Subject: Patrol robot for high-voltage substations

Hello,

We make inspection equipment for grid operators and sell it through regional dealers, who also service it. They ask for a wheeled outdoor robot that patrols a switchyard, reads meters with a daylight camera and finds hot joints with a thermal one. We expect to sell 200 a year.

It runs on paving, gravel and ramps up to 10 degrees, at 1 m/s or more, for 5 hours on 48 V. It must turn round in an aisle 1,100 mm wide, clear 60 mm hoses, and enter a dock hut with 1,200 mm of headroom, whatever the cameras are doing. We aim at 80 kg. Protection is IP55, from -10 to 40 °C.

The cameras must look all round, from 25 degrees down to 80 up, and return to a taught aim within 0.2 degrees. People work nearby, so it must stop for them and for open trenches, and have a stop button.

It will be lifted by one crane hook: allow 900 N there, 900 N against a bumper and 300 N for a shove on the camera head. Dealers swap heads, so the head must sit on our four M8 bolts on a 120 mm circle. Our dock has two sprung shoes, 110 mm apart, 78 mm high when free, with 12 mm of travel. The yard radio needs two upright aerials with N plugs, about 630 mm long; each must stand 20 N at its tip.

Works cost should stay under 15,000 euros with all its sensors, and tooling under 50,000. Dealers have hand tools, trestles and a hoist.

We have machining, sheet metal, welding, painting, wiring and assembly in house, and regular suppliers for mouldings, castings, forgings, extrusions, gears, springs, rubber, printed parts and circuit boards.

Regards,
Product manager

**Design reasoning**

**What the yard asks of the robot**

The hard cases are a turn on the spot on grippy paving, a lift by one hook, a shove on a tall head, and rain. I use 900 N as the robot's weight, because the pieces add up to more than the 80 kg aim.

**1. Turning in a 1,100 mm aisle**

Steered wheels need room to swing round, so the robot skids: four fixed wheels, left against right. Wheelbase is 400 mm, track 484 mm and tyres 280 mm. The whole robot then turns in a circle of about 955 mm.

The price is torque. At a friction of 1.0, a turn asks 900 N × 0.2 m / 0.484 m × 0.14 m = 52 N m a side.

**2. Two motors for four wheels**

Four geared motors would need four drivers and four brakes. The cost limit decides for one 400 W motor a side, with a toothed belt to the second wheel.

- Motor and 40:1 reducer: 1.27 N m × 40 × 0.94 = 48 N m rated at 75 rpm, which is 1.1 m/s. The drivers limit the peak to 80 N m, enough for the short turn.
- Reducer: 50 N m rated, 100 peak. Coupling: 80 and 160.
- Belt: if the second wheel took the whole peak, 80 N m / 0.0357 m = 2,240 N, against 2,400 N allowed.
- A 10 degree ramp asks only 900 N × sin 10° × 0.14 m / 2 = 11 N m a side. Spring brakes hold the robot there.

An Oldham coupling takes up the welded chassis's error between reducer and axle. Each axle runs in two 6205 bearings in a turned housing. The same housing carries the pan axis, so one part is made 1,000 times a year.

**3. A low box with the battery between the belts**

The chassis is a bent tub of 4 mm aluminium 5052 with welded ends. A 2 mm steel tub would weigh about 1.5 times as much. The 48 V, 25 Ah battery lies low and comes out downward on a belly plate. Drives and belts leave through the same opening, so a dealer need not lift the shell.

The battery holds 1,200 Wh, or 240 W over 5 hours. Electronics, cameras and brakes take about 100 W of that.

Its cells must not be charged below 0 °C, and the yard falls to -10 °C. The pack therefore refuses charge in frost, while a 60 W film inside it, fed by the dock's charger, warms the cells. From -10 to 5 °C that takes 11.6 kg × 1 kJ/kg K × 15 K / 60 W = 48 minutes, heat losses apart.

**4. Head in front, scanner behind**

The raised cameras reach 1,086 mm. A scanner above them, 160 mm tall, would break the 1,200 mm limit. It therefore stands on a rear tower and looks backward over 190 degrees. The turning cameras clear the tower by about 35 mm.

The robot sees less ahead, so other sensors cover that side:

- Two ultrasonic sensors slow it to 0.25 m/s when they find something. A stop then takes 18 of the bumper edge's 22 mm. The other 4 must cover the squeeze that trips the edge and its flattened rubber, to be checked against the maker's travel curve.
- Floor sensors look about 300 mm ahead of the wheels. From full speed, 1.1² / (2 × 3) m + 1.1 m/s × 0.03 s = 235 mm.

**5. Aiming without a brake**

Direct belt drives would need brakes to hold an aim. A single-start worm with a lead angle of 4 degrees holds itself in grease. Pan and tilt each have the same drive: a stepper, a 2:1 belt and a 50-tooth bronze wheel give 0.3 × 2 × 50 × 0.35, or about 10 N m. Cameras of 6 kg, 50 mm out of balance, would ask 3 N m.

Tooth play is 0.06 mm at 31.25 mm radius, or 0.11 degrees. An absolute encoder reads each worm wheel, so belt and worm errors drop out. A slip ring lets the head turn endlessly.

**6. Carrying the shove and the hook**

Two bent 5 mm sides form the head column. A 300 N shove at the tilt axis pulls hardest fore and aft, where the M5 foot screws stand 90 mm apart: 300 × 369 / 90 = 1,230 N on one pair.

An eye in the middle of the deck would put the sling in the cameras' way. It sits on the tower instead, midway between the two rear foot screws, which take 450 N each while the pull is square to the deck. Once the robot hangs nose down, the pull leans and loads the front pair instead. Welded ribs stiffen the bridges under column and tower.

**7. A rain shell at 200 a year**

Injection moulds for panels this long would eat the tooling budget, and hand-laid glass fibre costs hours on each robot. The sides and covers are vacuum-formed ASA and the hood is bent hot from sheet. They need draft, generous radii and trimmed openings.

Column and tower clamp the deck between foam gaskets. Air leaves through a cowl that opens downward.

**8. Dock, radio and wiring**

Two ramped copper plates, 110 mm apart and 72 mm above the floor, press the dock's shoes down by 6 mm. The aerials stand on steel brackets, because 20 N at the tip would bend soft aluminium of that thickness.

Power and data rise inside column and tower. Camera leads run through the hollow tilt shaft, where they twist instead of wrapping. The stop button makes the wheel drives brake, then removes their torque, and cuts the head motors at once.

**How the pieces are made**

- Chassis, bridges, brackets, hatches: laser-cut and bent, with one thickness per piece and clinched nuts.
- Axles, housings, spindles, worms: turned, with bearing seats on common axes.
- Head body, cheeks, worm brackets, camera caps: investment-cast, milled at joints and bores.
- Rims: gravity die-cast with drafted spokes, then turned.
- Camera tubes: one extruded profile, cut, milled and drilled.
- Gaskets and foam collars: mostly die-cut.
- Bought: motors, reducers, couplings, belts, worm wheels, bearings, battery, cameras, scanner, safety relay.

**Order of assembly and service**

1. Weld and coat the chassis; fit axle cartridges, belts and drives.
2. Add contacts, bumpers, guards and battery.
3. Fit the equipment plate and bridges, and wire them.
4. Lower the shell; fit hatches, panels and wheels.
5. Fit tower post, scanner, column and tower cover.
6. Build the head on the bench, bolt it on from below and plug it in.
7. Close the pedestal and fit the aerials.

Motor drivers come out on hatches behind the end panels. Battery work needs trestles.

**Check against the brief**

- Aisle 1,100 mm: met as drawn, about 955 mm; to be checked again with the wheels further apart and edges on the flanks.
- Headroom 1,200 mm: met, 1,086 mm with the cameras at their highest.
- Clearance 60 mm: met standing level, 72 mm under the contacts. Driving over a hose that thick is missed: the raised nose takes the ground out of the floor sensors' 300 mm range, and they stop the robot. Floor sensors that measure over a longer range are needed, with a limit that follows the robot's pitch, worked out for hoses, crests and shallow trenches.
- Mass 80 kg: missed; about 91 kg by estimate, to be weighed. The changes named in this list add to it, and above 91.7 kg the robot outweighs the hook's 900 N, which must then be raised.
- Speed 1 m/s: met on level ground, 1.1 m/s; missed on ramps.
- Gravel: to be tested, above all the turn on the spot. The 52 N m count friction alone, and wheels that dig in ask for more.
- Ramp of 10 degrees: drive torque met. Speed is held to 0.25 m/s, and the floor sensors must be muted for 2 s at a steep crest. That is a real gap in cover, which the new sensors must close.
- 5 hours: to be tested on a real patrol.
- IP55 and temperature: to be tested. In frost the pack warms itself on the dock before it takes charge. If its cells cool below 0 °C on patrol, it also refuses the current that the wheel drives return as they brake. From full speed that is up to 91 kg × 3 m/s² × 1.1 m/s = 300 W, losses apart, and the electronics take only about 100 W. The voltage could then rise until the drivers trip and no longer brake, so the drive rail needs a braking resistor.
- Camera range: met by the axes, with endless pan and 30 degrees down to 90 up. All-round sight is missed to the rear, where the tower hides part of the level view until the robot turns.
- Meters and hot joints: a 1080p camera with 30x zoom and a 640 x 480 thermal one are fitted; what they resolve at the yard's distances is to be tested.
- Aim within 0.2 degrees: to be tested.
- Stopping for people and trenches: missed. Straight-line distances are met on paper and are to be tested, but the ultrasonic sensors may miss a person, and at full speed 22 mm of edge are too few, so a safety-rated scanner must look ahead; its place and its fields are to be worked out. The flanks have no bumper edge or floor sensor, which matters in a turn; they need both, and turns slow enough for that edge.
- Stop button: met, on the deck.
- Hook, 900 N: to be proof-loaded, with the robot hanging free. The eye is 262 mm behind the middle, so the robot hangs nose down and needs a guide line. One must be packed with it, to be tied to a tow eye at the nose.
- Bumper, 900 N: to be tested.
- Head, 300 N: missed, as the robot tips: 300 × 0.92 = 276 N m stand against 900 × 0.242 = 218 sideways and 900 × 0.2 = 180 fore and aft. The head must sit lower and the wheels further apart both ways, to be worked out against the aisle and the drives' torque in a turn. Strength is to be tested on the head's body, missed on a camera. There is no slip clutch: the same push on one camera puts 300 × 0.168 = 50 N m on a worm wheel rated at 20. Each axis needs one that slips below 20, with the encoder ring moved from the worm wheel to the pan spindle or tilt shaft.
- M8 bolts on 120 mm, dock shoes (pressed down 6 of their 12 mm), N plugs: met.
- Aerial tip, 20 N: the bracket holds, with 20 N × 633 mm / (31.8 × 3² / 6) mm³ = 265 MPa through its hole against the steel's 355; its frame and the aerial itself are to be tested, once the frame's 3 mm aluminium has been worked out.
- Works cost and tooling: not costed; both must be added up from suppliers' prices and shop hours. Two motors, shared drives and housings, and formed shells serve them.

None of the changes that this list still asks for is in the model below yet. Tipping, the missing slip clutches, the missing braking resistor, and the sensing of people, trenches and hoses hold up its release. Would you accept 91 kg and what the changes add, 0.25 m/s on ramps and the hidden rear view?

design.py (build123d, millimetres) builds the pieces and their assembly, and ends with product, the parts list, where each made piece names the folder of its shop programs. Its other words: bodies: what moves as one, the first standing still; joins: how the copies of a body hold; joints: a tree, each at 0 in the pose drawn; couples: gears, screws, belts and cables; rolls: how it runs on the floor; cables: drawn only; order: each copy with the way it comes from, and how far; show: about six seconds of the product at work; along: threaded on before the wire is fixed; bends: pressed aside as the other moves; yearly: how many are made in a year; spec: the ratings, loads, sizes and flows of such a product; drives: what moves each axis; unit: two parts of one bought reducer or screw. Part 1 of 7:

FILE: design.py
"""Substation inspection robot: a skid-steered carrier with a pan-tilt head for a daylight and a thermal camera.

The nose points to -x, the robot's left side to -y; the origin lies on the floor, midway between the wheels.
"""
import functools
import math

from build123d import *


# ---------------------------------------------------------------- standard parts
PITCH = {2.5: 0.45, 3: 0.5, 4: 0.7, 5: 0.8, 6: 1, 8: 1.25, 10: 1.5}
CLEAR = {2.5: 2.9, 3: 3.4, 4: 4.5, 5: 5.5, 6: 6.6, 8: 9, 10: 11}
CAP_HEAD = {2.5: 4.5, 3: 5.5, 4: 7, 5: 8.5, 6: 10, 8: 13}  # ISO 4762
BUTTON_HEAD = {3: 5.7, 4: 7.6, 5: 9.5, 6: 10.5, 8: 14}  # ISO 7380
HEXAGON = {4: (7, 3.2)}  # ISO 4032: across flats, height
HEX_HEAD = {8: (13, 5.3)}  # ISO 4017: across flats, height
WASHER = {5: (5.3, 10, 1), 8: (8.4, 16, 1.6)}  # ISO 7089
EYE_BOLTS = {8: (13, 20, 18), 10: (17, 25, 24)}  # DIN 580: shank, collar and eye, height of the eye's middle
CLINCH = {4: (5.4, 7.9, 2), 5: (6.4, 8.7, 2), 6: (8.7, 11, 4)}  # hole, body, height
BEARINGS = {"6205": (25, 33.6, 52, 15), "6805": (25, 28.8, 37, 7), "608": (8, 12.5, 22, 7), "idler": (17, 24, 40, 35)}  # bore, inner ring, outside, width
SHAFT_CLIPS = {17: (16.2, 1, 1.1), 25: (23.9, 1.2, 1.3)}  # DIN 471: groove, ring thickness, groove width
BORE_CLIP = (55, 2, 2.15)  # DIN 472, for 52
KEY_HEIGHT, KEY_DEPTHS = {6: 6, 8: 7}, {6: (3.5, 2.8), 8: (4, 3.3)}  # DIN 6885, for shafts to 22 and to 30; depths in the shaft, in the hub
SLIP, PRESS, BOND = 0.02, 0.01, 0.1  # play under a keyed hub, interference of a bearing, glue line
LEAD_IN, CENTRE_DEPTH = 0.5, 3
EDGE_BREAK = 0.3  # on the outer cut edges of the large panels; the small ones are tumbled
GASKET_T, GASKET_GAP, DECK_FOAM, DECK_GAP, PANEL_FOAM = 1, 0.8, 1.5, 1, 3  # solid rubber is squeezed by a fifth, foam by a third
COUNTERSINK_M4, COUNTERBORE = 9.2, {4: 8, 5: 10}  # for ISO 10642 and ISO 4762

# ---------------------------------------------------------------- wheels and their drives
AXLE_X, AXLE_Z, TRACK = 200, 140, 484
TYRE_W, TREAD_BLOCKS, TYRE_RIBS, TYRE_RIB_R = 80, 72, [(92, 36.7), (113, 39.7)], 1  # ribs round each sidewall: radius, z
RIM_D, RIM_SEAT_D, RIM_BORE, RIM_W, RIM_LIP = 168, 6 * IN, 132, 56, 5  # the bead seat of a 6 inch tyre
RIM_FACE = RIM_W / 2 + RIM_LIP
SPOKES, SPOKE_T, RIM_HUB_D, RIM_CORE_D, RIM_HUB_Z, RIM_RECESS, RIM_DISH = 4, 11, 42, 16, -4, (30, 2), (150, 1)
SPOKE_WINDOW = [(25, 76), (47, 57), (66, 39), (66, 0), (66, -41), (39, 3)]  # radius, angle
RIM_RING_T, RIM_SCREW_CIRCLE, RIM_SCREW_COUNT, RIM_TAP = 4, 143.5, 12, (4, 10)  # 2.5 bar push the ring with 4.3 kN, 360 N a screw
VALVE_D, VALVE_BEND, VALVE_REACH = 8.5, 11, 21
VALVE_HOLE = 10  # the bent stem is threaded through it from the tyre's side
RIM_STEPS = [(RIM_SEAT_D, -RIM_W / 2, RIM_W / 2), (RIM_D, RIM_W / 2, RIM_FACE)]
RIM_HUB_BORE = [(20, RIM_HUB_Z, RIM_FACE - RIM_RECESS[1]), (RIM_RECESS[0], RIM_FACE - RIM_RECESS[1], RIM_FACE - RIM_DISH[1]), (RIM_DISH[0], RIM_FACE - RIM_DISH[1], RIM_FACE)]
# One bearing cartridge serves the four wheels and the pan axis
HOUSING_FLANGE, HOUSING_CIRCLE = 8.5, 76
HOUSING_OUTSIDE = [(60, -3, 0), (88, 0, HOUSING_FLANGE), (62, HOUSING_FLANGE, 56)]  # diameter, from, to
HOUSING_INSIDE = [(52 - PRESS, -3, 46), (47 - PRESS, 46, 56)]
HUB_BEARING_Z, HUB_SEAL_Z = (4, 31), 55
SPACER_L, OUTER_SPACER, INNER_SPACER = 12, (51.8, 46), (31, 25.2)
PULLEY_Z, AXLE_END, SEAT_D = -58, -96, 20  # an idle axle ends at its pulley; a driven one runs on into the coupling
AXLE_STEPS = [(SEAT_D - SLIP, AXLE_END, -11), (25 + PRESS, -11, 46), (30, 46, 58), (SEAT_D - SLIP, 58, 92)]
IDLE_AXLE_STEPS = [(SEAT_D - SLIP, PULLEY_Z, AXLE_STEPS[0][2]), *AXLE_STEPS[1:]]
# A turn on the spot bears on the keys' flanks with 41 MPa in a wheel, 31 in a pulley and, were its clamps loose, 71 in the coupling.
AXLE_KEYS = {"wheel": (6, 32, 75), "pulley": (6, 40, -35), "coupling": (6, 36, -77)}  # width, length, middle
AXLE_TAP, WHEEL_WASHER = (8, 20), (8.4, 28, 4)
# HTD 8M, 1056 long: it goes over the flanges with 32 to spare, and a toothed idler then lifts its upper run from inside.
DRIVE_TEETH, IDLER_RUN = 28, 216
IDLER_RISE = math.sqrt(IDLER_RUN**2 - AXLE_X**2)
DRIVE_BELT = dict(pitch=8, width=30, back=1.55, land=0.69, tooth=3.1,
                  pulleys=[(DRIVE_TEETH, 0, 0), (DRIVE_TEETH, AXLE_X, IDLER_RISE), (DRIVE_TEETH, 2 * AXLE_X, 0)])  # teeth, x, y; clockwise
DRIVE_PULLEY = dict(flange=75, flange_t=1.5, face=32, hub=45, hub_l=12, bore=SEAT_D, screw=6, key=6)
IDLER_PULLEY = dict(DRIVE_PULLEY, hub_l=0, bore=BEARINGS["idler"][1] + 0.1, screw=0, key=0)
BELT_Z = PULLEY_Z + DRIVE_PULLEY["hub_l"] + DRIVE_PULLEY["flange_t"] + DRIVE_PULLEY["face"] / 2
COUPLING_D, COUPLING_HUB, COUPLING_DISC, COUPLING_TONGUE, COUPLING_CLAMP, COUPLING_SLIT = 68, 38, 14, (14, 6), 20, 1.5
REDUCER_FACE, REDUCER_MIDDLE, REDUCER_D, REDUCER_PILOT, REDUCER_CIRCLE, REDUCER_NECK, REDUCER_RATIO = -166, -238, 70, 52, 62, 65, 40
MOTOR_SIDE, MOTOR_PILOT, MOTOR_CIRCLE, MOTOR_SHAFT, MOTOR_L, BRAKE_L, ENCODER_L = 60, 50, 70, 14, 84, 34, 20  # 60 mm servo flange
DRIVE_BRACKET_T, DRIVE_BRACKET_W, DRIVE_BRACKET_TOP, DRIVE_FOOT_X = 12, 100, 40, 40
DRIVE_FOOT_TAP, IDLER_TAP = (6, 16), (8, 18)
IDLER_TRAVEL, IDLER_COVER, BAR_R = (-3, 9), (36, 30, 25), 1  # takes up 9 of the belt's length
# The belt is tightened from under the sill: a jack screw, set in threadlocker, lifts the idler with some 450 N, and a ring spanner reaches its clamp bolt through a window.
JACK_Y, JACK_L, JACK_BLOCK, SPANNER_WINDOW, SPANNER_Y = 197, 40, (70, 20, 20), (56, 22), 216
IDLER_STEPS = [(38, 0, 4), (22, 4, 7), (17 - SLIP, 7, 46)]

# ---------------------------------------------------------------- chassis
CHASSIS_X, CHASSIS_Y, CHASSIS_LOW, CHASSIS_TOP, CHASSIS_T, CHASSIS_LIP = 330, 180, 92, 350, 4, 28
FLOOR_Z = CHASSIS_LOW + CHASSIS_T  # a belt passes between the floor and its pulleys' flanges
BATTERY, STRAP_T, STRAP_W, STRAP_X, STRAP_FOOT, STRAP_PAD, STRAP_GAP = (260, 220, 155), 2, 30, 80, 26, (30, 200, 6), 4
TRAY_NOTCH = (122, 100)  # the tray's corners are cut away from here, 35 short of the belts
BAY, BELLY, BELLY_T = (272, 280), (304, 320), 4  # with the robot on trestles, the battery is lowered on the belly plate and then unplugged
DRAIN_Y, DRAIN_D, DRAIN_ROOM = 122, 10, 18
BELLY_Z = CHASSIS_LOW - GASKET_GAP
END_PORT, END_PORT_Z, END_PORT_R, END_HATCH_LAP, END_HATCH_T = (250, 94), 286, 6, 16, 3  # behind the nose panel and the tail door; each hatch carries a motor driver
DRIVER, DRIVER_Y, DRIVER_PLUG_PITCH = (140, 90, 34), 35, 17
GLAND_Z, GLAND_D = 115, 16
CONTACT_X, CONTACT_Y, CONTACT, CONTACT_PITCH, CARRIER = -290, 55, (44, 70, 4), 40, (40, 220, 15)  # under the nose, which the dock sensor leads in
CONTACT_RAMP, CONTACT_Z = (20, 25), BELLY_Z - CARRIER[2] - CONTACT[2]  # the ramp's length and angle: it presses the dock's sprung shoe down
# One nut locks each stud on its contact and two more clamp its lug, so that no contact pressure passes through plastic.
STUD_BUSH, STUD_BUSH_FLANGE, STUD_NUT_ROOM, SPRING_WASHER = (4.2, 8, 4), (16, 3), (10, 4), (4.1, 7.6, 0.9)
RING_TERMINAL_HOLE = 4.3  # hole in the ring
RING_TERMINAL_B = 9.5  # ring's outer diameter
RING_TERMINAL_T = 1  # ring thickness
RING_TERMINAL_F = 8.3  # from the stud's axis to the sleeve
RING_TERMINAL_H = 13.5  # sleeve length
RING_TERMINAL_BARREL = 5.6  # barrel's outer diameter; its bore is BARREL - 2 T
RING_TERMINAL_BARRELL = 6.2  # barrel length
RING_TERMINAL_SLEEVE = 6.7  # sleeve diameter before crimping
SHELF, SHELF_T, SHELF_R = (640, 352), 8, 10
SHELF_Z = CHASSIS_TOP + SHELF_T
SHELF_PORTS, BATTERY_POST_Y = [(-14, 66, 76), (-288, -36, 44), (288, 36, 44)], 55  # x, y, diameter
BATTERY_LOOP = (135, 284, 326)  # each battery lead lies in a loop of this reach between two heights, which pays out 270
EQUIPMENT = {  # middle, size, plugs
    "Computer": ((185, 0), (130, 200, 58), 7), "Network switch": ((50, -100), (70, 100, 28), 6), "Radio": ((62, 110), (70, 100, 28), 4),
    "Inertial unit": ((20, 0), (40, 40, 22), 1), "Converter": ((-235, 95), (110, 110, 38), 2), "Contactor": ((-95, -8), (52, 60, 58), 4),
    "Safety relay": ((-85, -100), (80, 110, 45), 20), "Fuse block": ((-100, 104), (60, 120, 30), 12),
    "Precharge unit": ((-22, -30), (40, 36, 26), 2), "Charge guard": ((-205, -10), (60, 50, 26), 3)}
EAR, EAR_T, PLUG, PLUG_ROW, PLUG_ROW_PITCH = 11, 2, (12, 10, 8), 14, 48
POWER_BOARD, POWER_BOARD_AT, HEAD_BOARD, HEAD_BOARD_AT, BOARD_T, BOARD_EDGE, STANDOFF_L = (130, 90), (-230, -105), (100, 76), (-122, 880), 1.6, 5, 8
POWER_ROWS = {35: ("Left fan", "Right fan", "Head", "Scanner", "Radio", "Computer", "Safety relay", "Network switch"),
              -35: ("Left sonar", "Right sonar", "Dock sensor", "Key switch", "Battery data", "Serial")}
POWER_PLUGS = {"Supply": (-54, 0), "Head drives": (54, 0), **{name: (14 * k - 49, y) for y, row in POWER_ROWS.items() for k, name in enumerate(row)}}
HEAD_PLUGS = {"Slip ring": (-42, 0), "Thermal camera": (-30, 29), "Zoom camera": (-11, 29), "Microphone": (3, 29), "Lamp": (13, 29), "Wiper": (28, 29),
              "pan encoder": (-30, -29), "tilt encoder": (-15, -29), "pan stepper": (6, -29), "tilt stepper": (30, -29)}
BRIDGE_X, BRIDGE_W, BRIDGE_LEG, BRIDGE_T, BRIDGE_LOW, BRIDGE_TABLE, BRIDGE_PORT = (-182, 217), 160, 26, 3, 308, 135, 50
BRIDGE_BAND, BRIDGE_WINDOW = 500, (374, 452)
RIB_T, RIB_EDGE = 4, [(120, 520, 20), (146, 490, 30), (172, 362)]  # the inner edge of half a rib: y, z, radius
SILL_Z, SILL_W, AERIAL_BRACKET_W = 197, 84, 48

# ---------------------------------------------------------------- bumpers
BUMPER_Z, BUMPER_H, BUMPER_T, BUMPER_GRIP = 128, 30, 3, 8
BUMPER_EDGE = [(352, 244), (397, 244, 44), (418, 120, 600)]  # half of the carrier's rim: ahead of the middle, to the side, radius
BUMPER_ROOT, BUMPER_UPSTAND = 170, 160
# Each floor sensor looks ahead and outward from a bracket under the carrier
DROP_AT, DROP_D, DROP_TILT, DROP_SPLAY = (371, 113), 18, 60, 30  # the bracket's bend; degrees from plumb, and from straight ahead
DROP_FOOT, DROP_LEG, DROP_W, DROP_REACH, DROP_SCREW = 22, 47, 32, 32, (13, 9)
TOW_EYE, TOW_NUT = (164, 174), (8, 13, 24)  # y, z; DIN 6334: thread, across flats, length
GRILLE_X, GRILLE, GRILLE_Z, GRILLE_SLOTS, GRILLE_POST, POST_D, POST_TAP = -398, (320, 46, 2), 164, 9, (135, 173), 16, (8, 17)

# ---------------------------------------------------------------- shell
DECK_Z, SKIRT_Z, NOSE_X, TAIL_X, LEAN = 550, 188, -339, 315, 8
HOOD_Y, WAIST_Y, POD_Y, SHELL_T, SHELL_DRAFT, HOOD_R, ARCH_R, SILL_R = 192, 204, 280, 4, 3, 6, 148, 14
TABLE_Z = DECK_Z - SHELL_T - DECK_GAP
POD_CORNERS = [  # round a side pod: on the hood's edge ("nose" or "tail" and z, or "deck" and x), its foot (x, y, z), its crown (x, z), rounding
    (("nose", 140), (-391, 232, 140), (-372, 140), 0),
    (("nose", 262), (-373, 224, 258), (-352, 246), 44),
    (("nose", 310), (-335, 204, 296), (-321, 282), 30),
    (("nose", 350), (-254, 204, 341), (-240, 332), 40),
    (("nose", 392), (-254, 204, 385), (-240, 392), 40),
    (("nose", 478), (-346, 222, 482), (-342, 492), 28),
    (("nose", DECK_Z), (-322, 224, 541), (-303, 533), 28),
    (("deck", -240), (-250, 216, 540), (-262, 533), 34),
    (("deck", -105), (-105, 204, 446), (-110, 436), 110),
    (("deck", 20), (15, 204, 428), (15, 418), 110),
    (("tail", DECK_Z), (282, 204, 479), (277, 469), 28),
    (("tail", 434), (327, 220, 430), (320, 427), 28),
    (("tail", 360), (258, 204, 357), (243, 357), 70),
    (("tail", 280), (348, 222, 275), (343, 265), 50),
    (("tail", 140), (366, 232, 140), (349, 140), 0)]
VENT_FROM, VENT_TO, VENT_Y, VENT_W, VENT_R = (-323, 456), (-293, 427), 250, 14, 25
SHOULDER_PLATE = [(-337, 491, 8), (-300, 524, 30), (-262, 524, 30), (-105, 417, 12), (-225, 391, 8)]
SHOULDER_SCREWS = [(-320, 488), (-260, 515), (-127, 423), (-223, 399), (-273, 443)]
TAIL_PLATE = [(139, 410, 8), (166, 435, 10), (271, 458, 8), (306, 426, 8), (203, 346, 6)]
TAIL_SCREWS = [(198, 436), (265, 450), (294, 425), (252, 392), (152, 409)]
# One screw of each plate goes on into a post on a bridge, so that a pod hangs on the frame and not on its seam.
SHELL_POST_AT = [(-192, 469), (205, 356)]
SHELL_POST_D, SHELL_POST_TAPS, SHELL_POST_HOLE = 20, [(6, 15), (3, 9)], 4.5  # the hole lets the shell grow in the sun
SEAM_STRIP, SEAM_STRIP_T = (235, 22, 26), 3
PLATE_T, PILOT_D, SCREW_BOSS = 1.5, 2.2, (10, 5)
PANEL_EDGE = [(186, 204, 45), (186, 500, 40), (150, 537, 25)]  # half of the nose panel and the tail door: y, z, radius
PANEL_SCREWS = [(0, 530), (132, 530), (178, 484), (178, 378), (178, 270), (131, 214), (0, 214)]
PANEL_T, PANEL_GAP, FRAME_T, FRAME_LAP, FRAME_LEDGE = 2, 0.8, 3, 5, 18
PANEL_STANDOFF = (3, 4.2, FRAME_T + SHELL_T - PANEL_T)  # clinched into the frame: a steel thread for each screw, and a stop for the panel
PANEL_PINS, PANEL_PIN, PANEL_PIN_HEAD = [(40, 210), (118, 210), (164, 225)], (2, 8), (3.5, 1.2)  # they carry a panel while it is screwed on
SONAR_Y, SONAR_Z, SONAR_D, SONAR_THREAD = 116, 441, 48, 30
DOCK_Z, DOCK_WINDOW = 293, (40, 22)
FAN_Y, FAN_Z, FAN_SIDE, FAN_T, FAN_PITCH, FAN_BORE = 70, 460, 80, 25, 71.5, 76
FAN_FILTER_T, VENT_FILTER, VENT_FILTER_IN = 1, (92, 26, 6), 11
COWL, COWL_TOP, COWL_SLOPES, COWL_T, COWL_R, COWL_FLANGE = (28, 238, 146), 510, (25, 6), 3, 5, 15  # its room: depth, width, height; roof and sides
FOAM_T, APRON_Z = 10, 296
APRON_EDGE = [(-371, 202, 4), (-323, 202, 20), (-305, 218, 20), (-278, 278, 6), (295, 278, 6), (311, 212, 15), (347, 202, 4)]
GUARD_EDGE = [(-362, 196, 4), (-316, 196, 20), (-282, 271, 8), (294, 271, 8), (309, 207, 15), (338, 198, 4)]  # 5 short of the shell's side
GUARD_T, GUARD_FLANGE, GUARD_SCREW_X, GUARD_SCREW_Z = 1.5, 22, (-300, -150, 0, 150, 300), 282
COLLAR_EDGE = [(151, 103), (260, 103, 5), (285, 79, 5), (288, 0)]
SWITCH_Y, SWITCH_HOLE = -160, 22.3  # IEC 60947-5-1 panel hole
SWITCH_X = {"Stop button": -294, "Reset button": -216, "Key switch": -152, "Main switch": -31}
AERIAL_X, AERIAL_Y, AERIAL_SEAT, AERIAL_TOP, AERIAL_HOLE = 150, 250, 420, 1053, 22
AERIAL_COLLAR = (446.6, 13, 33)  # its height, the shell's slope under it, and the way that this rises
N_HOLE = 16.2  # N-type bulkhead socket

# ---------------------------------------------------------------- pedestal and tower
COVER_T, COVER_R, COVER_RUN_OUT, COVER_DRAFT, COVER_GAP = 3, 7, 11, 1.2, 0.3
PAN_X, PEDESTAL_TOP, NECK_COLLAR_Z = -182, 779, 759
PEDESTAL_SEAM = PAN_X
PEDESTAL_ACROSS = [(113, 538), (113, 570), (95, 612), (94, 722), (82, 732), (70, 795)]  # half width, z
PEDESTAL_CORNER = [(210, 538), (210, 654), (95, 730), (78, 795)]  # the same, across the corners
PEDESTAL_CORNER_ANGLE = 40
PEDESTAL_FRONT = [(-334, 538), (-320, 612), (-301, 716), (-274, 728), (-258, 795)]
PEDESTAL_BACK = [(-68, 538), (-68, 719), (-92, 730), (-105, 795)]
PEDESTAL_SCREW = (76, 672)
PEDESTAL_VENT_X, PEDESTAL_VENT_Z, PEDESTAL_VENT = 41, 590, (22, 7, 19)  # upright slots through the sloping flank, each side of the seam: length, width, depth
COLUMN_TOP, COLUMN_Y, COLUMN_FOOT, COLUMN_W, COLUMN_T, COLUMN_GAP = 702, 61.5, 90, 130, 5, 48
STAY_T, STAY_W = 3, 16
TOWER_TOP, TOWER_X, TOWER_KNEE, TOWER_TOE = 977, 144, 725, (46, 563)
TOWER_ACROSS = [(182, 538), (182, 567), (150, 597), (122, 610), (105, 645), (105, 796), (124, 824), (105, 852), (105, 1000)]
TOWER_BACK = [(305, 538), (305, 567), (290, 625), (290, 796), (305, 824), (290, 852), (290, 1000)]
TOWER_CORNER = [(335, 538), (335, 567), (303, 597), (282, 610), (259, 645), (259, 796), (277, 824), (259, 852), (259, 1000)]  # at 45 degrees, from the origin
TOWER_WINDOW, TOWER_WINDOW_R = (211, 862, 945), 22
TOWER_SCREW_Y, TOWER_SCREW_Z, TOWER_SLOPE_SCREWS = 93, (738, 853), [(107, 606), (146, 588)]
TOWER_PANEL_T = 1.5
POST_T, POST_DEPTH, POST_CROWN, POST_Y, POST_PLATE_T = 4, 28, 58, 98, 8
POST_X = TOWER_X + COVER_T
# The foot stands on a packer and laps the deck's opening by 14 and more, so that the deck is clamped between two gaskets and water runs off over it.
POST_FOOT, POST_PACKER, POST_HEAD_X, FOOT_Z = (137, 294, 106), (155, 279, 88), 280, DECK_Z + DECK_GAP  # from x, to x, half width
# The column has a foot and a packer of the same outlines. The cables' grommet sits flush in this foot, above the deck, so that no water stands under the pedestal.
COLUMN_PLATE_T, COLUMN_PACKER_PORT = 3, 100
STAY_Z = FOOT_Z + COLUMN_PLATE_T + COLUMN_T
GUSSET, GUSSET_T, GUSSET_Y = [(6, 0), (97, 0), (97, 7), (36, 21, 30), (7, 48), (0, 48), (0, 6)], 4, 50  # from the corner between post and plate
EYE_X, EYE_BOSS, EYE_BOSS_D, EYE_THREAD, EYE_SEAL = 262, 24, 24, 10, (34, 3)
CLEAT, CLEAT_R, CLEAT_TAP, SKIRT_SCREW_X = (150, 30, 10), 1, (4, 9), (160, 265)
SCANNER, SCANNER_R, SCANNER_Z = (100, 102, 92), 30, 776

# ---------------------------------------------------------------- head
TILT_X, TILT_Z = -212, 920
BODY_LOW, BODY_Y, BODY_WALL, BODY_FLOOR, CHEEK_T, CHEEK_EDGE, BOSS_D = 787, 80, 4, 8, 15, 5, 11
BODY_OUTLINE = [(-257, BODY_LOW, 10), (-62, BODY_LOW, 10), (-46, 850, 20), (-46, 935, 30), (-130, 996, 40), (-290, 996, 76), (-290, 882, 60), (-257, 850, 6)]
CHEEK_STEP, CHEEK_STEP_T = [(-44, 762), (-101, 847, 32), (-101, 1010)], 1.5  # a cheek's face is set back behind this line
CHEEK_SCREWS = [(-249, 795), (-68, 795), (-55, 927), (-142, 988), (-262, 968), (-273, 879)]
CHEEK_DOWELS, DOWEL_D, DOWEL_DEPTH, CHEEK_TAP, STANDOFF_TAP = [(-54, 862), (-205, 988)], 4, 7, (4, 10), (3, 7)
DOWEL_SLOT = 5  # the upper dowel locates a cheek; the rear one clocks it, in a slot of this length that points at the upper
PAN_BASE, PAN_BASE_SINK, PAN_BOLT_CIRCLE, SPINDLE_CIRCLE, SPINDLE_BORE = (140, 12), 6, 120, 46, 12.5
PAN_DOWEL, PAN_DOWEL_Y = (6, 16), 40
HATCH, HATCH_LAP, HATCH_R, HATCH_T = (48, 116), 13, 8, 2  # the opening over the head board's plugs
SPINDLE_STEPS = [(25 - SLIP, -41, -8), (25 + PRESS, -8, 46), (30, 46, 63), (58, 63, 73), (24 - SLIP, 73, 77)]
# The tilt bearings are pressed onto the shaft (k6) by their inner rings, which pass clear over the seals' tracks
TILT_SEAT, TILT_SHOULDER, TILT_END = BODY_Y + BEARINGS["6805"][3], 96, 122
TILT_SHAFT_STEPS = [(22 - SLIP, -TILT_END, -TILT_SHOULDER), (25 - SLIP, -TILT_SHOULDER, -TILT_SEAT), (25 + PRESS, -TILT_SEAT, TILT_SEAT),
                    (25 - SLIP, TILT_SEAT, TILT_SHOULDER), (22 - SLIP, TILT_SHOULDER, TILT_END)]
TILT_CORE, TILT_BORE, TILT_PORT, TILT_SEAL = 32, 11, (26, 10), (25, 35, 7)
FLANGE_STEPS, FLANGE_BORE, FLANGE_CIRCLE, FLANGE_SINK, FLANGE_KEY = [(58, 0, 7), (34 - SLIP, 7, 25)], 22, 45, 4.2, (6, 20, 108.5)
FLANGE_SCREW_Z, SHAFT_DIMPLE = 19, (5.2, 2)  # two set screws, reached from the housing's open ends, seat in dimples of the shaft
# One worm drive serves pan and tilt: z is the wheel's axis, from the wall that carries it
MODULE, WHEEL_TEETH, WORM_PD, BACKLASH, PRESSURE_ANGLE = 1.25, 50, 17.5, 0.06, 20
WORM_X, WORM_Z, WORM_LEAD = (MODULE * WHEEL_TEETH + WORM_PD) / 2, 24, math.pi * MODULE
LEAD_ANGLE = math.degrees(math.atan(MODULE / WORM_PD))
WHEEL_STEPS, WHEEL_BORE, WHEEL_KEY, WHEEL_SCREW_Z = [(40, 6, 19), (66, 19, 29)], 25, (8, 20, 17.5), 12
WHEEL_CLIPS = [(WHEEL_STEPS[0][1], -1), (WHEEL_STEPS[1][2], 1)]  # a circlip at each face holds the wheel within 0.1 of the worm's plane: z, way
ENCODER_RING, ENCODER_R, ENCODER_GAP = (40.1, 58, 2), 25, 0.5
WORM_STEPS = [(8 + PRESS / 2, -33, -26), (12, -26, -12), (WORM_PD + 2 * MODULE, -12, 12), (12, 12, 26), (8 + PRESS / 2, 26, 52)]
HEAD_CENTRES = 39.5
HEAD_BELT = dict(pitch=2, width=6, back=0.38, land=0.25, tooth=0.7, pulleys=[(40, 0, 0), (20, HEAD_CENTRES, 0)])  # GT2, 140 long
WORM_PULLEY = dict(flange=28, flange_t=1, face=7, hub=18, hub_l=7, bore=8, screw=4, key=0)
STEPPER_PULLEY = dict(flange=16, flange_t=1, face=7, hub=16, hub_l=7, bore=5, screw=3, key=0)
STEPPER_X, HEAD_PULLEY_Y, FLAT = WORM_X + HEAD_CENTRES, 36, 0.5
STEPPER_SIDE, STEPPER_L, STEPPER_PITCH, STEPPER_PILOT = 42.3, 40, 31, 22  # NEMA 17
LUG_X, LUG_Y, BRACKET_END, BRACKET_H, BRACKET_BASE, BRACKET_WALL, BELT_TAKE_UP = (26, 56), (23, 33), 100, 47, 8, 5, 1
WORM_CAP, WORM_CAP_T, WORM_CAP_SCREW = 29, 2, 10.3
BRACKET_TAP, FORK_TAP, WORM_FLAT = (4, 9.5), (3, 7), 8
SLIP_RING_FLATS = (12.9, 18)  # on its rotor, over the spindle's end: the fork turns it by them and stays clear of their shoulder

# ---------------------------------------------------------------- cameras: the origin lies on the tilt axis, in the housing's middle plane
CAMERA_Y, TUBE_X, TUBE_WALL, TUBE_FLOOR = 168, (-107, 155), 3, 4
SHIELD_R, SHIELD_Z, TUBE_HALF, TUBE_KNEE, TUBE_KEEL, TUBE_LOW = 70, 7, 68, -32, 38, -72
TUBE_PAD, TUBE_SEAT, TUBE_SEAT_D = 59, 65, 60
PORTS, PORT_BOSS, PORT_D, PORT_TAP = [(58, 25), (-58, 25), (43, -54), (-43, -54), (0, 69)], 11, 3.3, 14  # the last lies under the visor
CAP_GASKET, CAP_GAP, BREATHER_X = 2, 1.6, 120
FRONT_CAP_T, REAR_BAND, REAR_BOSS, REAR_NOTCH = 8, 12, 15, 9
VISOR = [(0, -42), (6, -30), (31, 80)]  # ahead of the face, z
REAR_TAPER = [(0, 1), (9, 0.98), (17, 0.92), (22, 0.82)]  # behind the band, share of the section
REAR_ROOM = [(-REAR_BAND, 1), (8, 0.96), (18, 0.87)]
LENS_Z, WINDOW_D, WINDOW_T, APERTURE = 2, 86, 3, 78
WINDOW_GAP = 0.5  # round a window or bezel in its cast seat, filled with elastic adhesive
BEZEL_BORE, GERMANIUM_D = 52, 60
FACE_X = TUBE_X[0] - CAP_GAP - FRONT_CAP_T
SLED, SLED_WALL, SLED_X, SLED_SCREW_X, CAMERA_SCREW_X, SLED_PORT = 40, 4, (-98, 62), (-90, 54), (-30, 10), 9
THERMAL_CAMERA, ZOOM_CAMERA = (56, 55, 130), (54, 30, 135)  # the lens's diameter and length, the whole length
POD_Z, POD_D, POD_PLATE, POD_PLATE_X, POD_SCREW_X, POD_EAR_Y, POD_FLAT = -102, 54, (84, 74, 5), 6, (-18, 30), 32, 2
MIC_PROFILE = [(POD_D / 2, -68), (POD_D / 2, 42), (23, 59), (13, 72)]  # radius, x; the last three lie on an arc
MIC_NOSE = [(26, -84, -79), (POD_D, -79, -68), (36 - 0.05, -68, -60)]
LAMP_STEPS, POD_BORE, POD_BORE_END, LAMP_GLASS = [(65, -82, -38), (POD_D, -38, 50)], 36, 18, (54, 4)
LAMP_DROP, POD_TAP, MIC_BORE, FLUTE, FLUTE_X = 3, (4, 11), 14, (52, 6, 1.5), 16
MIC_SEAM = (-14, 1.5, 0.6)  # round the pod, where its tail begins: x, width, depth
WIPER_AT, WIPER_L, WIPER_PARK, WIPER_T, WIPER_LIFT, WIPER_PITCH = (44, -30), 21, 57, 5, 4, 15
WIPER_SHAFT, WIPER_HUB, WIPER_PRESS, CAST_R = 4, 7, 0.1, 0.8
BLADE_AT, BLADE_L, BLADE_BACK, BLADE_CLIP = 55, 60, (4, -0.5, 1), 3.5  # the blade's middle and length; its back: width, from, to; the top of its clip
# The leaf is bent 4 degrees further than it sits: 1.3 N on the glass, which ask 0.11 N m of the motor when it is dry.
LEAF_T, LEAF_W, LEAF_KNEES, LEAF_FREE, LEAF_SCREW_X = 0.4, 6, (23, 29), 4, (10, 16)
WIPER_CORD, WIPER_GLAND = 1.5, (6.5, 1.8)  # an O-ring 4 x 1.5 and its seat


# ================================================================ sketches and features that many pieces use
UP, DOWN = (Align.CENTER, Align.CENTER, Align.MIN), (Align.CENTER, Align.CENTER, Align.MAX)
X, Y, Z = Vector(1, 0, 0), Vector(0, 1, 0), Vector(0, 0, 1)
BOTH = (-1, 1)
FLIP = Rot(180, 0, 0)


def at(point, z=Z, x=None):
    """A place whose z axis points along z."""
    return Plane(origin=point, z_dir=z, x_dir=x or (Y if abs(Vector(z).X) > 1e-6 else X)).location


def each(frames, places):
    return [frame * place for frame in frames for place in places]


def sunk(places, depth):
    return each(places, [Pos(0, 0, -depth)])


def behind(places, depth):
    """Places for nuts on the far side of a wall."""
    return each(places, [Pos(0, 0, -depth) * FLIP])


def circle_of(diameter, z, count=4, start=45):
    return [Rot(0, 0, start + 360 * k / count) * Pos(diameter / 2, 0, z) for k in range(count)]


def polar(radius, angle):
    return radius * math.cos(math.radians(angle)), radius * math.sin(math.radians(angle))


def mirrored(half):
    """The corners of a symmetric outline, from those on its positive side."""
    return [*half, *[(-c[0], *c[1:]) for c in half[::-1] if c[0]]]


def rounded_path(corners, close=False):
    """Lines through corners (u, v) or (u, v, radius), with an arc at each that has a radius."""
    points, spans = [Vector(c[0], c[1]) for c in corners], []
    for k, (corner, p) in enumerate(zip(corners, points)):
        a, b = (points[k - 1] - p).normalized(), (points[(k + 1) % len(points)] - p).normalized()
        half = math.radians(a.get_angle(b)) / 2
        r = corner[2] if len(corner) > 2 else 0
        spans.append([p + a * (r / math.tan(half)), p + (a + b).normalized() * (r / math.sin(half) - r), p + b * (r / math.tan(half))] if r else [p])
    edges = []
    for k, span in enumerate(spans):
        if len(span) == 3:
            edges.append(Edge.make_three_point_arc(*span))
        if close or k + 1 < len(spans):
            edges.append(Edge.make_line(span[-1], spans[(k + 1) % len(spans)][0]))
    return Wire(edges)


def outline(corners):
    area = sum(a[0] * b[1] - a[1] * b[0] for a, b in zip(corners, [*corners[1:], corners[0]]))
    return Face(rounded_path(corners if area > 0 else corners[::-1], close=True))


def grown(face, amount):
    edge = Face(face.outer_wire().offset_2d(amount))
    return edge if edge.normal_at().Z > 0 else -edge


def eased(face, radius):
    """A face with its sharp corners rounded."""
    def sharp(vertex):
        a, b = [edge.tangent_at(Vector(vertex)) for edge in face.edges() if vertex in edge.vertices()]
        return a.cross(b).length > 0.1

    return face.fillet_2d(radius, [vertex for vertex in face.vertices() if sharp(vertex)])


def beside(line, gap, radius):
    """The corners of a line that runs by gap to the left of one whose corners have that radius."""
    points = [Vector(p[0], p[1]) for p in line]
    ways = [(b - a).normalized() for a, b in zip(points, points[1:])]
    corners = []
    for k, p in enumerate(points):
        a, b = ways[max(k - 1, 0)], ways[min(k, len(ways) - 1)]
        q = p + Z.cross(a + b) * (gap / (1 + a.dot(b)))
        r = line[k][2] if len(line[k]) > 2 else radius
        corners.append((q.X, q.Y, r - gap * math.copysign(1, a.cross(b).Z) if 0 < k < len(ways) else 0))
    return corners


def folded(fold):
    """The section of a bent sheet, in its plane."""
    plane, line, t, r = fold
    return plane * outline(beside(line, t / 2, r + t / 2) + beside(line, -t / 2, r + t / 2)[::-1])


def stepped(steps, side=1, lead=LEAD_IN):
    """(radius, z) along a shaft (side 1) or a bore (-1) of steps, with a lead-in at each edge that stands out."""
    points = []
    for k, (d, z0, z1) in enumerate(steps):
        for z, way, j in ((z0, 1, k - 1), (z1, -1, k + 1)):
            free = not 0 <= j < len(steps) or side * (d - steps[j][0]) > 2 * lead
            points += [(d / 2 - side * lead, z), (d / 2, z + way * lead)][::way] if free else [(d / 2, z)]
    return points


def turned(outside, inside=None):
    """The half section of a turned piece, to revolve about z; inside is a list of steps or one bore."""
    ends = outside[0][1], outside[-1][2]
    bore = stepped(inside if isinstance(inside, list) else [(inside, *ends)], -1) if inside else [(0, z) for z in ends]
    return Plane.XZ * outline(stepped(outside) + bore[::-1])


def holes(places, d, depth):
    """Holes that run down the z axis of each place."""
    with Locations(*places):
        Cylinder(d / 2, depth, align=DOWN, mode=Mode.SUBTRACT)


def blind_taps(places, d, depth):
    """Threads of that depth, with the tap drill three pitches deeper."""
    holes(places, d, depth)
    holes(places, round(d - PITCH[d], 1), depth + 3 * PITCH[d])


def groove(d0, d1, z, width):
    revolve(Plane.XZ * outline([(d0 / 2, z), (d1 / 2, z), (d1 / 2, z + width), (d0 / 2, z + width)]), Axis.Z, mode=Mode.SUBTRACT)


def centre_hole(place):
    with Locations(place):
        Cone(0, CENTRE_DEPTH * math.tan(math.radians(30)), CENTRE_DEPTH, align=DOWN, mode=Mode.SUBTRACT)


def key_place(shaft_d, key):
    """The floor of a keyway on a shaft's +x side."""
    return at((round(shaft_d) / 2 - KEY_DEPTHS[key[0]][0], 0, key[2]), X, Z)


def shaft_keyway(shaft_d, key):
    with BuildSketch(Plane(key_place(shaft_d, key))) as slot:
        SlotOverall(key[1], key[0])
    extrude(slot.sketch, key[0], mode=Mode.SUBTRACT)


def hub_keyway(bore, width):
    Box(bore / 2 + KEY_DEPTHS[width][1], width, 400, align=(Align.MIN, Align.CENTER, Align.CENTER), mode=Mode.SUBTRACT)


def block(xs, ys, zs, mode=Mode.ADD):
    with Locations((sum(xs) / 2, sum(ys) / 2, sum(zs) / 2)):
        Box(*[abs(b - a) for a, b in (xs, ys, zs)], mode=mode)


def rod(d, z0, z1, mode=Mode.ADD):
    with Locations((0, 0, (z0 + z1) / 2)):
        Cylinder(d / 2, abs(z1 - z0), mode=mode)


def hexagon(flats, z=0):
    return Pos(0, 0, z) * outline([polar(flats / math.sqrt(3), 60 * k) for k in range(6)])


def end_x(end, z):
    """The x of the shell's nose or tail at a height."""
    run = (DECK_Z - z) * math.tan(math.radians(LEAN))
    return NOSE_X - run if end == "nose" else TAIL_X + run


def down_face(z):
    """A height as the distance up the leaning nose or tail, from the deck's edge."""
    return (z - DECK_Z) / math.cos(math.radians(LEAN))


def on_slope(low, high, y, z, way):
    """The place at a height on a face that runs from low to high (x, z) and looks toward way (-1 or 1) in x."""
    run = (high[0] - low[0]) / (high[1] - low[1])
    return at((low[0] + run * (z - low[1]), y, z), Vector(way, 0, -way * run))


def belt_runs(belt):
    """For each pulley: its centre, its pitch radius, the angle at which the belt leaves it, the length of belt up to there, and that of the run to the next."""
    wheels = [(Vector(x, y), teeth * belt["pitch"] / math.tau) for teeth, x, y in belt["pulleys"]]
    runs, length = [], 0
    for (a, r), (b, next_r) in zip(wheels, [*wheels[1:], wheels[0]]):
        lean = math.asin((r - next_r) / (b - a).length)
        angle, run = math.atan2((b - a).Y, (b - a).X) + math.pi / 2 - lean, (b - a).length * math.cos(lean)
        length += r * ((runs[-1][2] - angle) % math.tau) if runs else 0
        runs.append((a, r, angle, length, run))
        length += run
    return runs


def pulley_phase(belt, which):
    """The angle of a groove of a belt's pulley."""
    _, r, angle, length, _ = belt_runs(belt)[which]
    return math.degrees(angle + (length - belt["pitch"] / 2) / r) % (360 / belt["pulleys"][which][0])


def board_holes(size):
    return [Pos(i * (size[0] / 2 - BOARD_EDGE), j * (size[1] / 2 - BOARD_EDGE), BOARD_T) for i in BOTH for j in BOTH]


# ================================================================ frames of the sub-assemblies, and the screws in them
HERE = Location()
HALF_TURN = [HERE, Rot(0, 0, 180)]
HUBS = each(HALF_TURN, [at((s * AXLE_X, -CHASSIS_Y, AXLE_Z), -Y) for s in BOTH])  # left front, left rear, right rear, right front
DRIVEN = HUBS[::2]
IDLE_CLOCK = 3 * 360 / DRIVE_TEETH + pulley_phase(DRIVE_BELT, 2) - pulley_phase(DRIVE_BELT, 0)
AXLES = [hub * Rot(0, 0, k % 2 * IDLE_CLOCK) for k, hub in enumerate(HUBS)]
WHEELS = each(AXLES, [Pos(0, 0, TRACK / 2 - CHASSIS_Y)])
PAN_HUB = at((PAN_X, 0, BODY_LOW), -Z)
CARTRIDGES = [*HUBS, PAN_HUB]
OUTPUT_CLOCK, OUTPUT_END = Rot(0, 0, 90), AXLE_END - COUPLING_DISC
COUPLING_HUBS = [Pos(0, 0, AXLE_END + COUPLING_HUB) * FLIP, Pos(0, 0, OUTPUT_END - COUPLING_HUB) * OUTPUT_CLOCK]  # on the axle, on the reducer
MOTOR_SEAT = at((0, REDUCER_NECK, REDUCER_MIDDLE), Y)
MOTORS = each(DRIVEN, [MOTOR_SEAT])
IDLERS = each(HALF_TURN, [at((0, CHASSIS_T - CHASSIS_Y, AXLE_Z + IDLER_RISE), Y)])
ENDS = HALF_TURN[::-1]  # nose, tail
BRIDGES = [Pos(x, 0, 0) for x in BRIDGE_X]
FACES = [at((NOSE_X, 0, DECK_Z), -X, -Y) * Rot(-LEAN, 0, 0), at((TAIL_X, 0, DECK_Z), X, Y) * Rot(-LEAN, 0, 0)]
FRAMES, PANELS = sunk(FACES, SHELL_T), sunk(FACES, PANEL_T)
POD_FACES = [at((0, -POD_Y, 0), -Y), at((0, POD_Y + PLATE_T, 0), -Y)]
TILT = at((TILT_X, 0, TILT_Z), Y)
WORM_DRIVES = [Pos(PAN_X, 0, BODY_LOW + BODY_FLOOR), TILT * Pos(0, 0, -BODY_Y)]
KEY_CLOCK = Rot(0, 0, -90)  # the worm wheels' keys and set screws look to the side
WORM_AXIS, STEPPER_AXIS = at((WORM_X, 0, WORM_Z), Y), at((STEPPER_X, 0, WORM_Z), Y)
STEPPER_FACE = STEPPER_AXIS * Pos(0, 0, LUG_Y[1] - BRACKET_WALL)
CHEEKS = [at((TILT_X, s * BODY_Y, TILT_Z), Y * s, Z) for s in BOTH]
FLANGES = each(CHEEKS, [Pos(0, 0, TILT_SHOULDER - BODY_Y)])
CAMERAS = [Pos(TILT_X, s * CAMERA_Y, TILT_Z) for s in BOTH]  # thermal, daylight
SECTION = at((0, 0, 0), X, Y)
HATCH_SLOPE = Vector(BODY_OUTLINE[3][0] - BODY_OUTLINE[4][0], 0, BODY_OUTLINE[3][1] - BODY_OUTLINE[4][1])
HATCH_SEAT = at(Vector(BODY_OUTLINE[4][0], 0, BODY_OUTLINE[4][1]) + HATCH_SLOPE / 2, HATCH_SLOPE.cross(Y), HATCH_SLOPE) * Pos(-1, 0, 0)
WIPER = at((FACE_X + FRONT_CAP_T, *WIPER_AT), -X, -Y)
POD_AXIS = at((0, 0, POD_Z), X, Z)
MIC, LAMP = CAMERAS[0] * POD_AXIS, CAMERAS[1] * Pos(0, 0, -LAMP_DROP) * POD_AXIS
POWER_BOARD_SEAT = Pos(*POWER_BOARD_AT, SHELF_Z + STANDOFF_L)
HEAD_BOARD_SEAT = at((HEAD_BOARD_AT[0], BODY_Y - STANDOFF_L, HEAD_BOARD_AT[1]), -Y)
SWITCHES = {name: Pos(x, SWITCH_Y, DECK_Z) for name, x in SWITCH_X.items()}
AERIALS = [Pos(AERIAL_X, s * AERIAL_Y, AERIAL_SEAT) * Rot(0, 0, 90 - 90 * s) for s in BOTH]
FANS = [Pos(s * FAN_Y, down_face(FAN_Z), 0) for s in BOTH]
VENT_WAY = Plane.XZ.from_local_coords(Vector(VENT_TO) - Vector(VENT_FROM)).normalized()
VENTS = [at(Plane.XZ.from_local_coords((Vector(VENT_FROM) + Vector(VENT_TO)) / 2) + Y * (s * (VENT_Y + VENT_W / 2)), VENT_WAY.cross(Y), VENT_WAY) * Rot(11 * s, 0, 0) for s in BOTH]
SONARS = [Pos(s * SONAR_Y, down_face(SONAR_Z), PANEL_T) for s in BOTH]
DROP_BRACKETS = [Pos(DROP_AT[0], s * DROP_AT[1], BUMPER_Z - BUMPER_T) * Rot(0, 0, s * DROP_SPLAY) for s in BOTH]
DROP_SEAT = Rot(0, -DROP_TILT, 0) * Pos(-DROP_REACH, 0, BUMPER_T / 2)

HOUSING_SCREWS = circle_of(HOUSING_CIRCLE, HOUSING_FLANGE)
RIM_SCREWS = each(circle_of(RIM_SCREW_CIRCLE, -RIM_W / 2 - RIM_RING_T, RIM_SCREW_COUNT, 180 / RIM_SCREW_COUNT), [FLIP])
VALVE = at((RIM_BORE / 2, 0, 0), -X)
COUPLING_SCREW = at((-22, -8, COUPLING_CLAMP / 2), -Y)
REDUCER_SCREWS = circle_of(REDUCER_CIRCLE, REDUCER_FACE + DRIVE_BRACKET_T)
MOTOR_SCREWS = circle_of(MOTOR_CIRCLE, 7)
DRIVE_FOOT_SCREWS = [at((s * DRIVE_FOOT_X, CHASSIS_LOW - AXLE_Z, REDUCER_FACE + DRIVE_BRACKET_T / 2), -Y) for s in BOTH]
STRAP_SCREWS = [at((0, s * (BATTERY[1] / 2 + 16), BELLY_Z - BELLY_T), -Z) for s in BOTH]
BELLY_SCREWS = each(HALF_TURN, [at((x, y, BELLY_Z - BELLY_T), -Z) for x, y in [*(((BAY[0] + BELLY[0]) / 4, y) for y in (-105, -35, 35, 105)), *((x, (BAY[1] + BELLY[1]) / 4) for x in (-120, -40, 40, 120))]])
STRAPS = [Pos(s * STRAP_X, 0, 0) for s in BOTH]
DRAINS = [Pos(0, s * DRAIN_Y, BELLY_Z) for s in BOTH]
END_FACE = CHASSIS_X + CHASSIS_T
END_HATCH = at((END_FACE + GASKET_GAP, 0, END_PORT_Z), X)
END_HATCH_SCREWS = [Pos(i * (END_PORT[0] + END_HATCH_LAP) / 6, j * (END_PORT[1] + END_HATCH_LAP) / 2, END_HATCH_T) for j in (-1, 0, 1) for i in ((-3, -1, 1, 3) if j else (-3, 3))]
DRIVER_SEAT = at((END_FACE + GASKET_GAP, DRIVER_Y, END_PORT_Z), -X, -Y)
DRIVER_SCREWS = [Pos(i * (DRIVER[0] / 2 - 10), j * (DRIVER[1] / 2 - 10), -END_HATCH_T) * FLIP for i in BOTH for j in BOTH]
BUMPER_SCREWS = [at((END_FACE + BUMPER_T, y, BUMPER_UPSTAND - 11), X) for y in (-150, -50, 50, 150)]
DROP_SCREWS = [at((DROP_SCREW[0], s * DROP_SCREW[1], -BUMPER_T / 2), -Z) for s in BOTH]
GLAND = at((END_FACE, 0, GLAND_Z), X)
TOW_SEATS = [at((END_FACE, s * TOW_EYE[0], TOW_EYE[1]), X) for s in BOTH]
POST_SEATS = [at((END_FACE, s * GRILLE_POST[0], GRILLE_POST[1]), X) for s in BOTH]
POST_L = -GRILLE_X - END_FACE
CONTACT_SEATS = [Pos(CONTACT_X, s * CONTACT_Y, CONTACT_Z) for s in BOTH]
CONTACT_SCREWS = [Pos(0, s * CONTACT_PITCH / 2) * FLIP for s in BOTH]

CONTACT_STUDS = each(CONTACT_SEATS, [FLIP])
STUD_SEATS = [Pos(CONTACT_X, s * CONTACT_Y, FLOOR_Z) * Rot(0, 0, -90 * s) for s in BOTH]  # the lugs point to the middle
CARRIER_SCREWS = [Pos(CONTACT_X, s * (CARRIER[1] / 2 - 10), FLOOR_Z) for s in (-1, 0, 1)]
SHELF_SCREWS = [Pos(x, s * (CHASSIS_Y - 19), SHELF_Z) for x in (-305, -10, 305) for s in BOTH]
EQUIPMENT_SCREWS = [Pos(x + s * (size[0] + EAR) / 2, y, SHELF_Z + EAR_T) for (x, y), size, _ in EQUIPMENT.values() for s in BOTH]
LEG_X = (BRIDGE_W - BRIDGE_LEG) / 2
BRIDGE_SCREWS = [at((i * LEG_X, s * (CHASSIS_Y + BRIDGE_T), BRIDGE_LOW + 16), Y * s) for i in BOTH for s in BOTH]
AERIAL_SCREWS = [at((0, CHASSIS_Y + 2 * BRIDGE_T - AERIAL_Y, z), Y) for z in (-20, -44)]
SILL_SCREWS = [at((s * 26, CHASSIS_Y + BRIDGE_T, SILL_Z - 22), Y) for s in BOTH]
JACK_BLOCK_AT = Vector(0, CHASSIS_Y + BRIDGE_T + JACK_BLOCK[1] / 2, SILL_SCREWS[0].position.Z)
JACK_SEAT = Pos(0, JACK_Y, JACK_BLOCK_AT.Z + JACK_BLOCK[2] / 2)
JACK_BLOCK_SCREWS = sunk(SILL_SCREWS, -JACK_BLOCK[1])
GUARD_SCREWS = [at((x, CHASSIS_Y + GUARD_T, GUARD_SCREW_Z), Y) for x in GUARD_SCREW_X]
COLUMN_SCREWS = [Pos(PAN_X + i * 45, s * PEDESTAL_SCREW[0], STAY_Z + STAY_T) for i in BOTH for s in BOTH]
TO_COLUMN = Pos(PAN_X - BRIDGE_X[1], 0, 0)  # from the tower's foot
POST_SCREWS = each([TO_COLUMN.inverse() * Pos(0, 0, FOOT_Z + POST_PLATE_T - STAY_Z - STAY_T)], COLUMN_SCREWS)
CLEAT_Y = TOWER_ACROSS[0][0] - COVER_T - CLEAT[1] / 2
CLEAT_X = sum(SKIRT_SCREW_X) / 2
CLEATS = [Pos(CLEAT_X, s * CLEAT_Y, DECK_Z) * Rot(0, 0, 90 - 90 * s) for s in BOTH]
CLEAT_SCREWS = [Pos(s * 67, -6, CLEAT[2]) for s in BOTH]
SKIRT_SCREWS = [at((x - CLEAT_X, CLEAT[1] / 2 + COVER_T, CLEAT[2] / 2), Y) for x in SKIRT_SCREW_X]
FACE_SCREWS = [Pos(s * y, down_face(z), PANEL_T) for y, z in PANEL_SCREWS for s in (BOTH if y else (1,))]
FACE_PINS = [Pos(s * y, down_face(z), PANEL_T) for y, z in PANEL_PINS for s in BOTH]
FAN_SCREWS = [Pos(i * FAN_PITCH / 2, j * FAN_PITCH / 2, PANEL_T) for i in BOTH for j in BOTH]
PLATE_SCREWS = {s: [at((x, s * (POD_Y + PLATE_T), z), Y * s) for x, z in SHOULDER_SCREWS + TAIL_SCREWS] for s in BOTH}
SHELL_POST_SCREWS = {s: [at((x, s * (POD_Y + PLATE_T), z), Y * s) for x, z in SHELL_POST_AT] for s in BOTH}
SHELL_POSTS = [at((x, s * (CHASSIS_Y + BRIDGE_T), z), Y * s) for x, z in SHELL_POST_AT for s in BOTH]
SHELL_POST_L = POD_Y - SHELL_T - CHASSIS_Y - BRIDGE_T
PEDESTAL_SCREWS = [on_slope(*face, s * PEDESTAL_SCREW[0], PEDESTAL_SCREW[1], way) for s in BOTH for face, way in ((PEDESTAL_FRONT[1:3], -1), (PEDESTAL_BACK[:2], 1))]
PEDESTAL_VENTS = [at((PEDESTAL_SEAM + i * PEDESTAL_VENT_X, s * PEDESTAL_ACROSS[0][0], PEDESTAL_VENT_Z), Y * s, Z) for i in BOTH for s in BOTH]
TOWER_SCREWS = [at((TOWER_X - TOWER_PANEL_T, s * TOWER_SCREW_Y, z), -X) for z in TOWER_SCREW_Z for s in BOTH]
SLOPE_SCREWS = sunk([on_slope(TOWER_TOE, (TOWER_X, TOWER_KNEE), s * y, z, -1) for y, z in TOWER_SLOPE_SCREWS for s in BOTH], -TOWER_PANEL_T)
SCANNER_SEAT = Pos(POST_X + POST_DEPTH + SCANNER[0] / 2, 0, SCANNER_Z)
SCANNER_PLUG = Vector(BRIDGE_X[1] - SCANNER_SEAT.position.X, 0, -14)
SCANNER_SCREWS = [at((-SCANNER[0] / 2 - POST_T, s * 36, z), -X) for z in (18, 74) for s in BOTH]
GUSSETS = [at((POST_X + POST_DEPTH, s * GUSSET_Y + way * GUSSET_T / 2, z), -Y * way) for z, way in ((FOOT_Z + POST_PLATE_T, 1), (TOWER_TOP - COVER_T - POST_PLATE_T, -1)) for s in BOTH]
PAN_BOLTS = circle_of(PAN_BOLT_CIRCLE, PAN_BASE[1])
PAN_DOWELS = [Pos(0, s * PAN_DOWEL_Y, PAN_BASE[1]) for s in BOTH]
COLUMN_BOLTS, COLUMN_DOWELS = (each([Pos(0, 0, COLUMN_TOP - PAN_BASE[1])], places) for places in (PAN_BOLTS[:2], PAN_DOWELS[1:]))
SPINDLE_SCREWS = circle_of(SPINDLE_CIRCLE, SPINDLE_STEPS[-1][1] + PAN_BASE[1] - PAN_BASE_SINK)
BRACKET_SCREWS = [at((x, s * y, -BODY_FLOOR), -Z) for x, y in ((44, sum(LUG_Y) / 2), (50, 8)) for s in BOTH]
WORM_CAPS = [at((WORM_X, s * LUG_Y[1], WORM_Z), Y * s) for s in BOTH]
WORM_CAP_SCREWS = [Pos(s * WORM_CAP_SCREW, s * WORM_CAP_SCREW, WORM_CAP_T) for s in BOTH]
STEPPER_SCREWS = [Pos(i * STEPPER_PITCH / 2, j * STEPPER_PITCH / 2, BRACKET_WALL) for i in BOTH for j in BOTH]
SENSOR_SCREW = Pos(33, 0, BRACKET_BASE + 2)
FORK_SCREWS = [Pos(WORM_X + 1, s * sum(LUG_Y) / 2, BRACKET_H + WORM_CAP_T) for s in BOTH]
CHEEK_BOLTS = {s: [at((x, s * (BODY_Y + BODY_FLOOR), z), Y * s) for x, z in CHEEK_SCREWS] for s in BOTH}
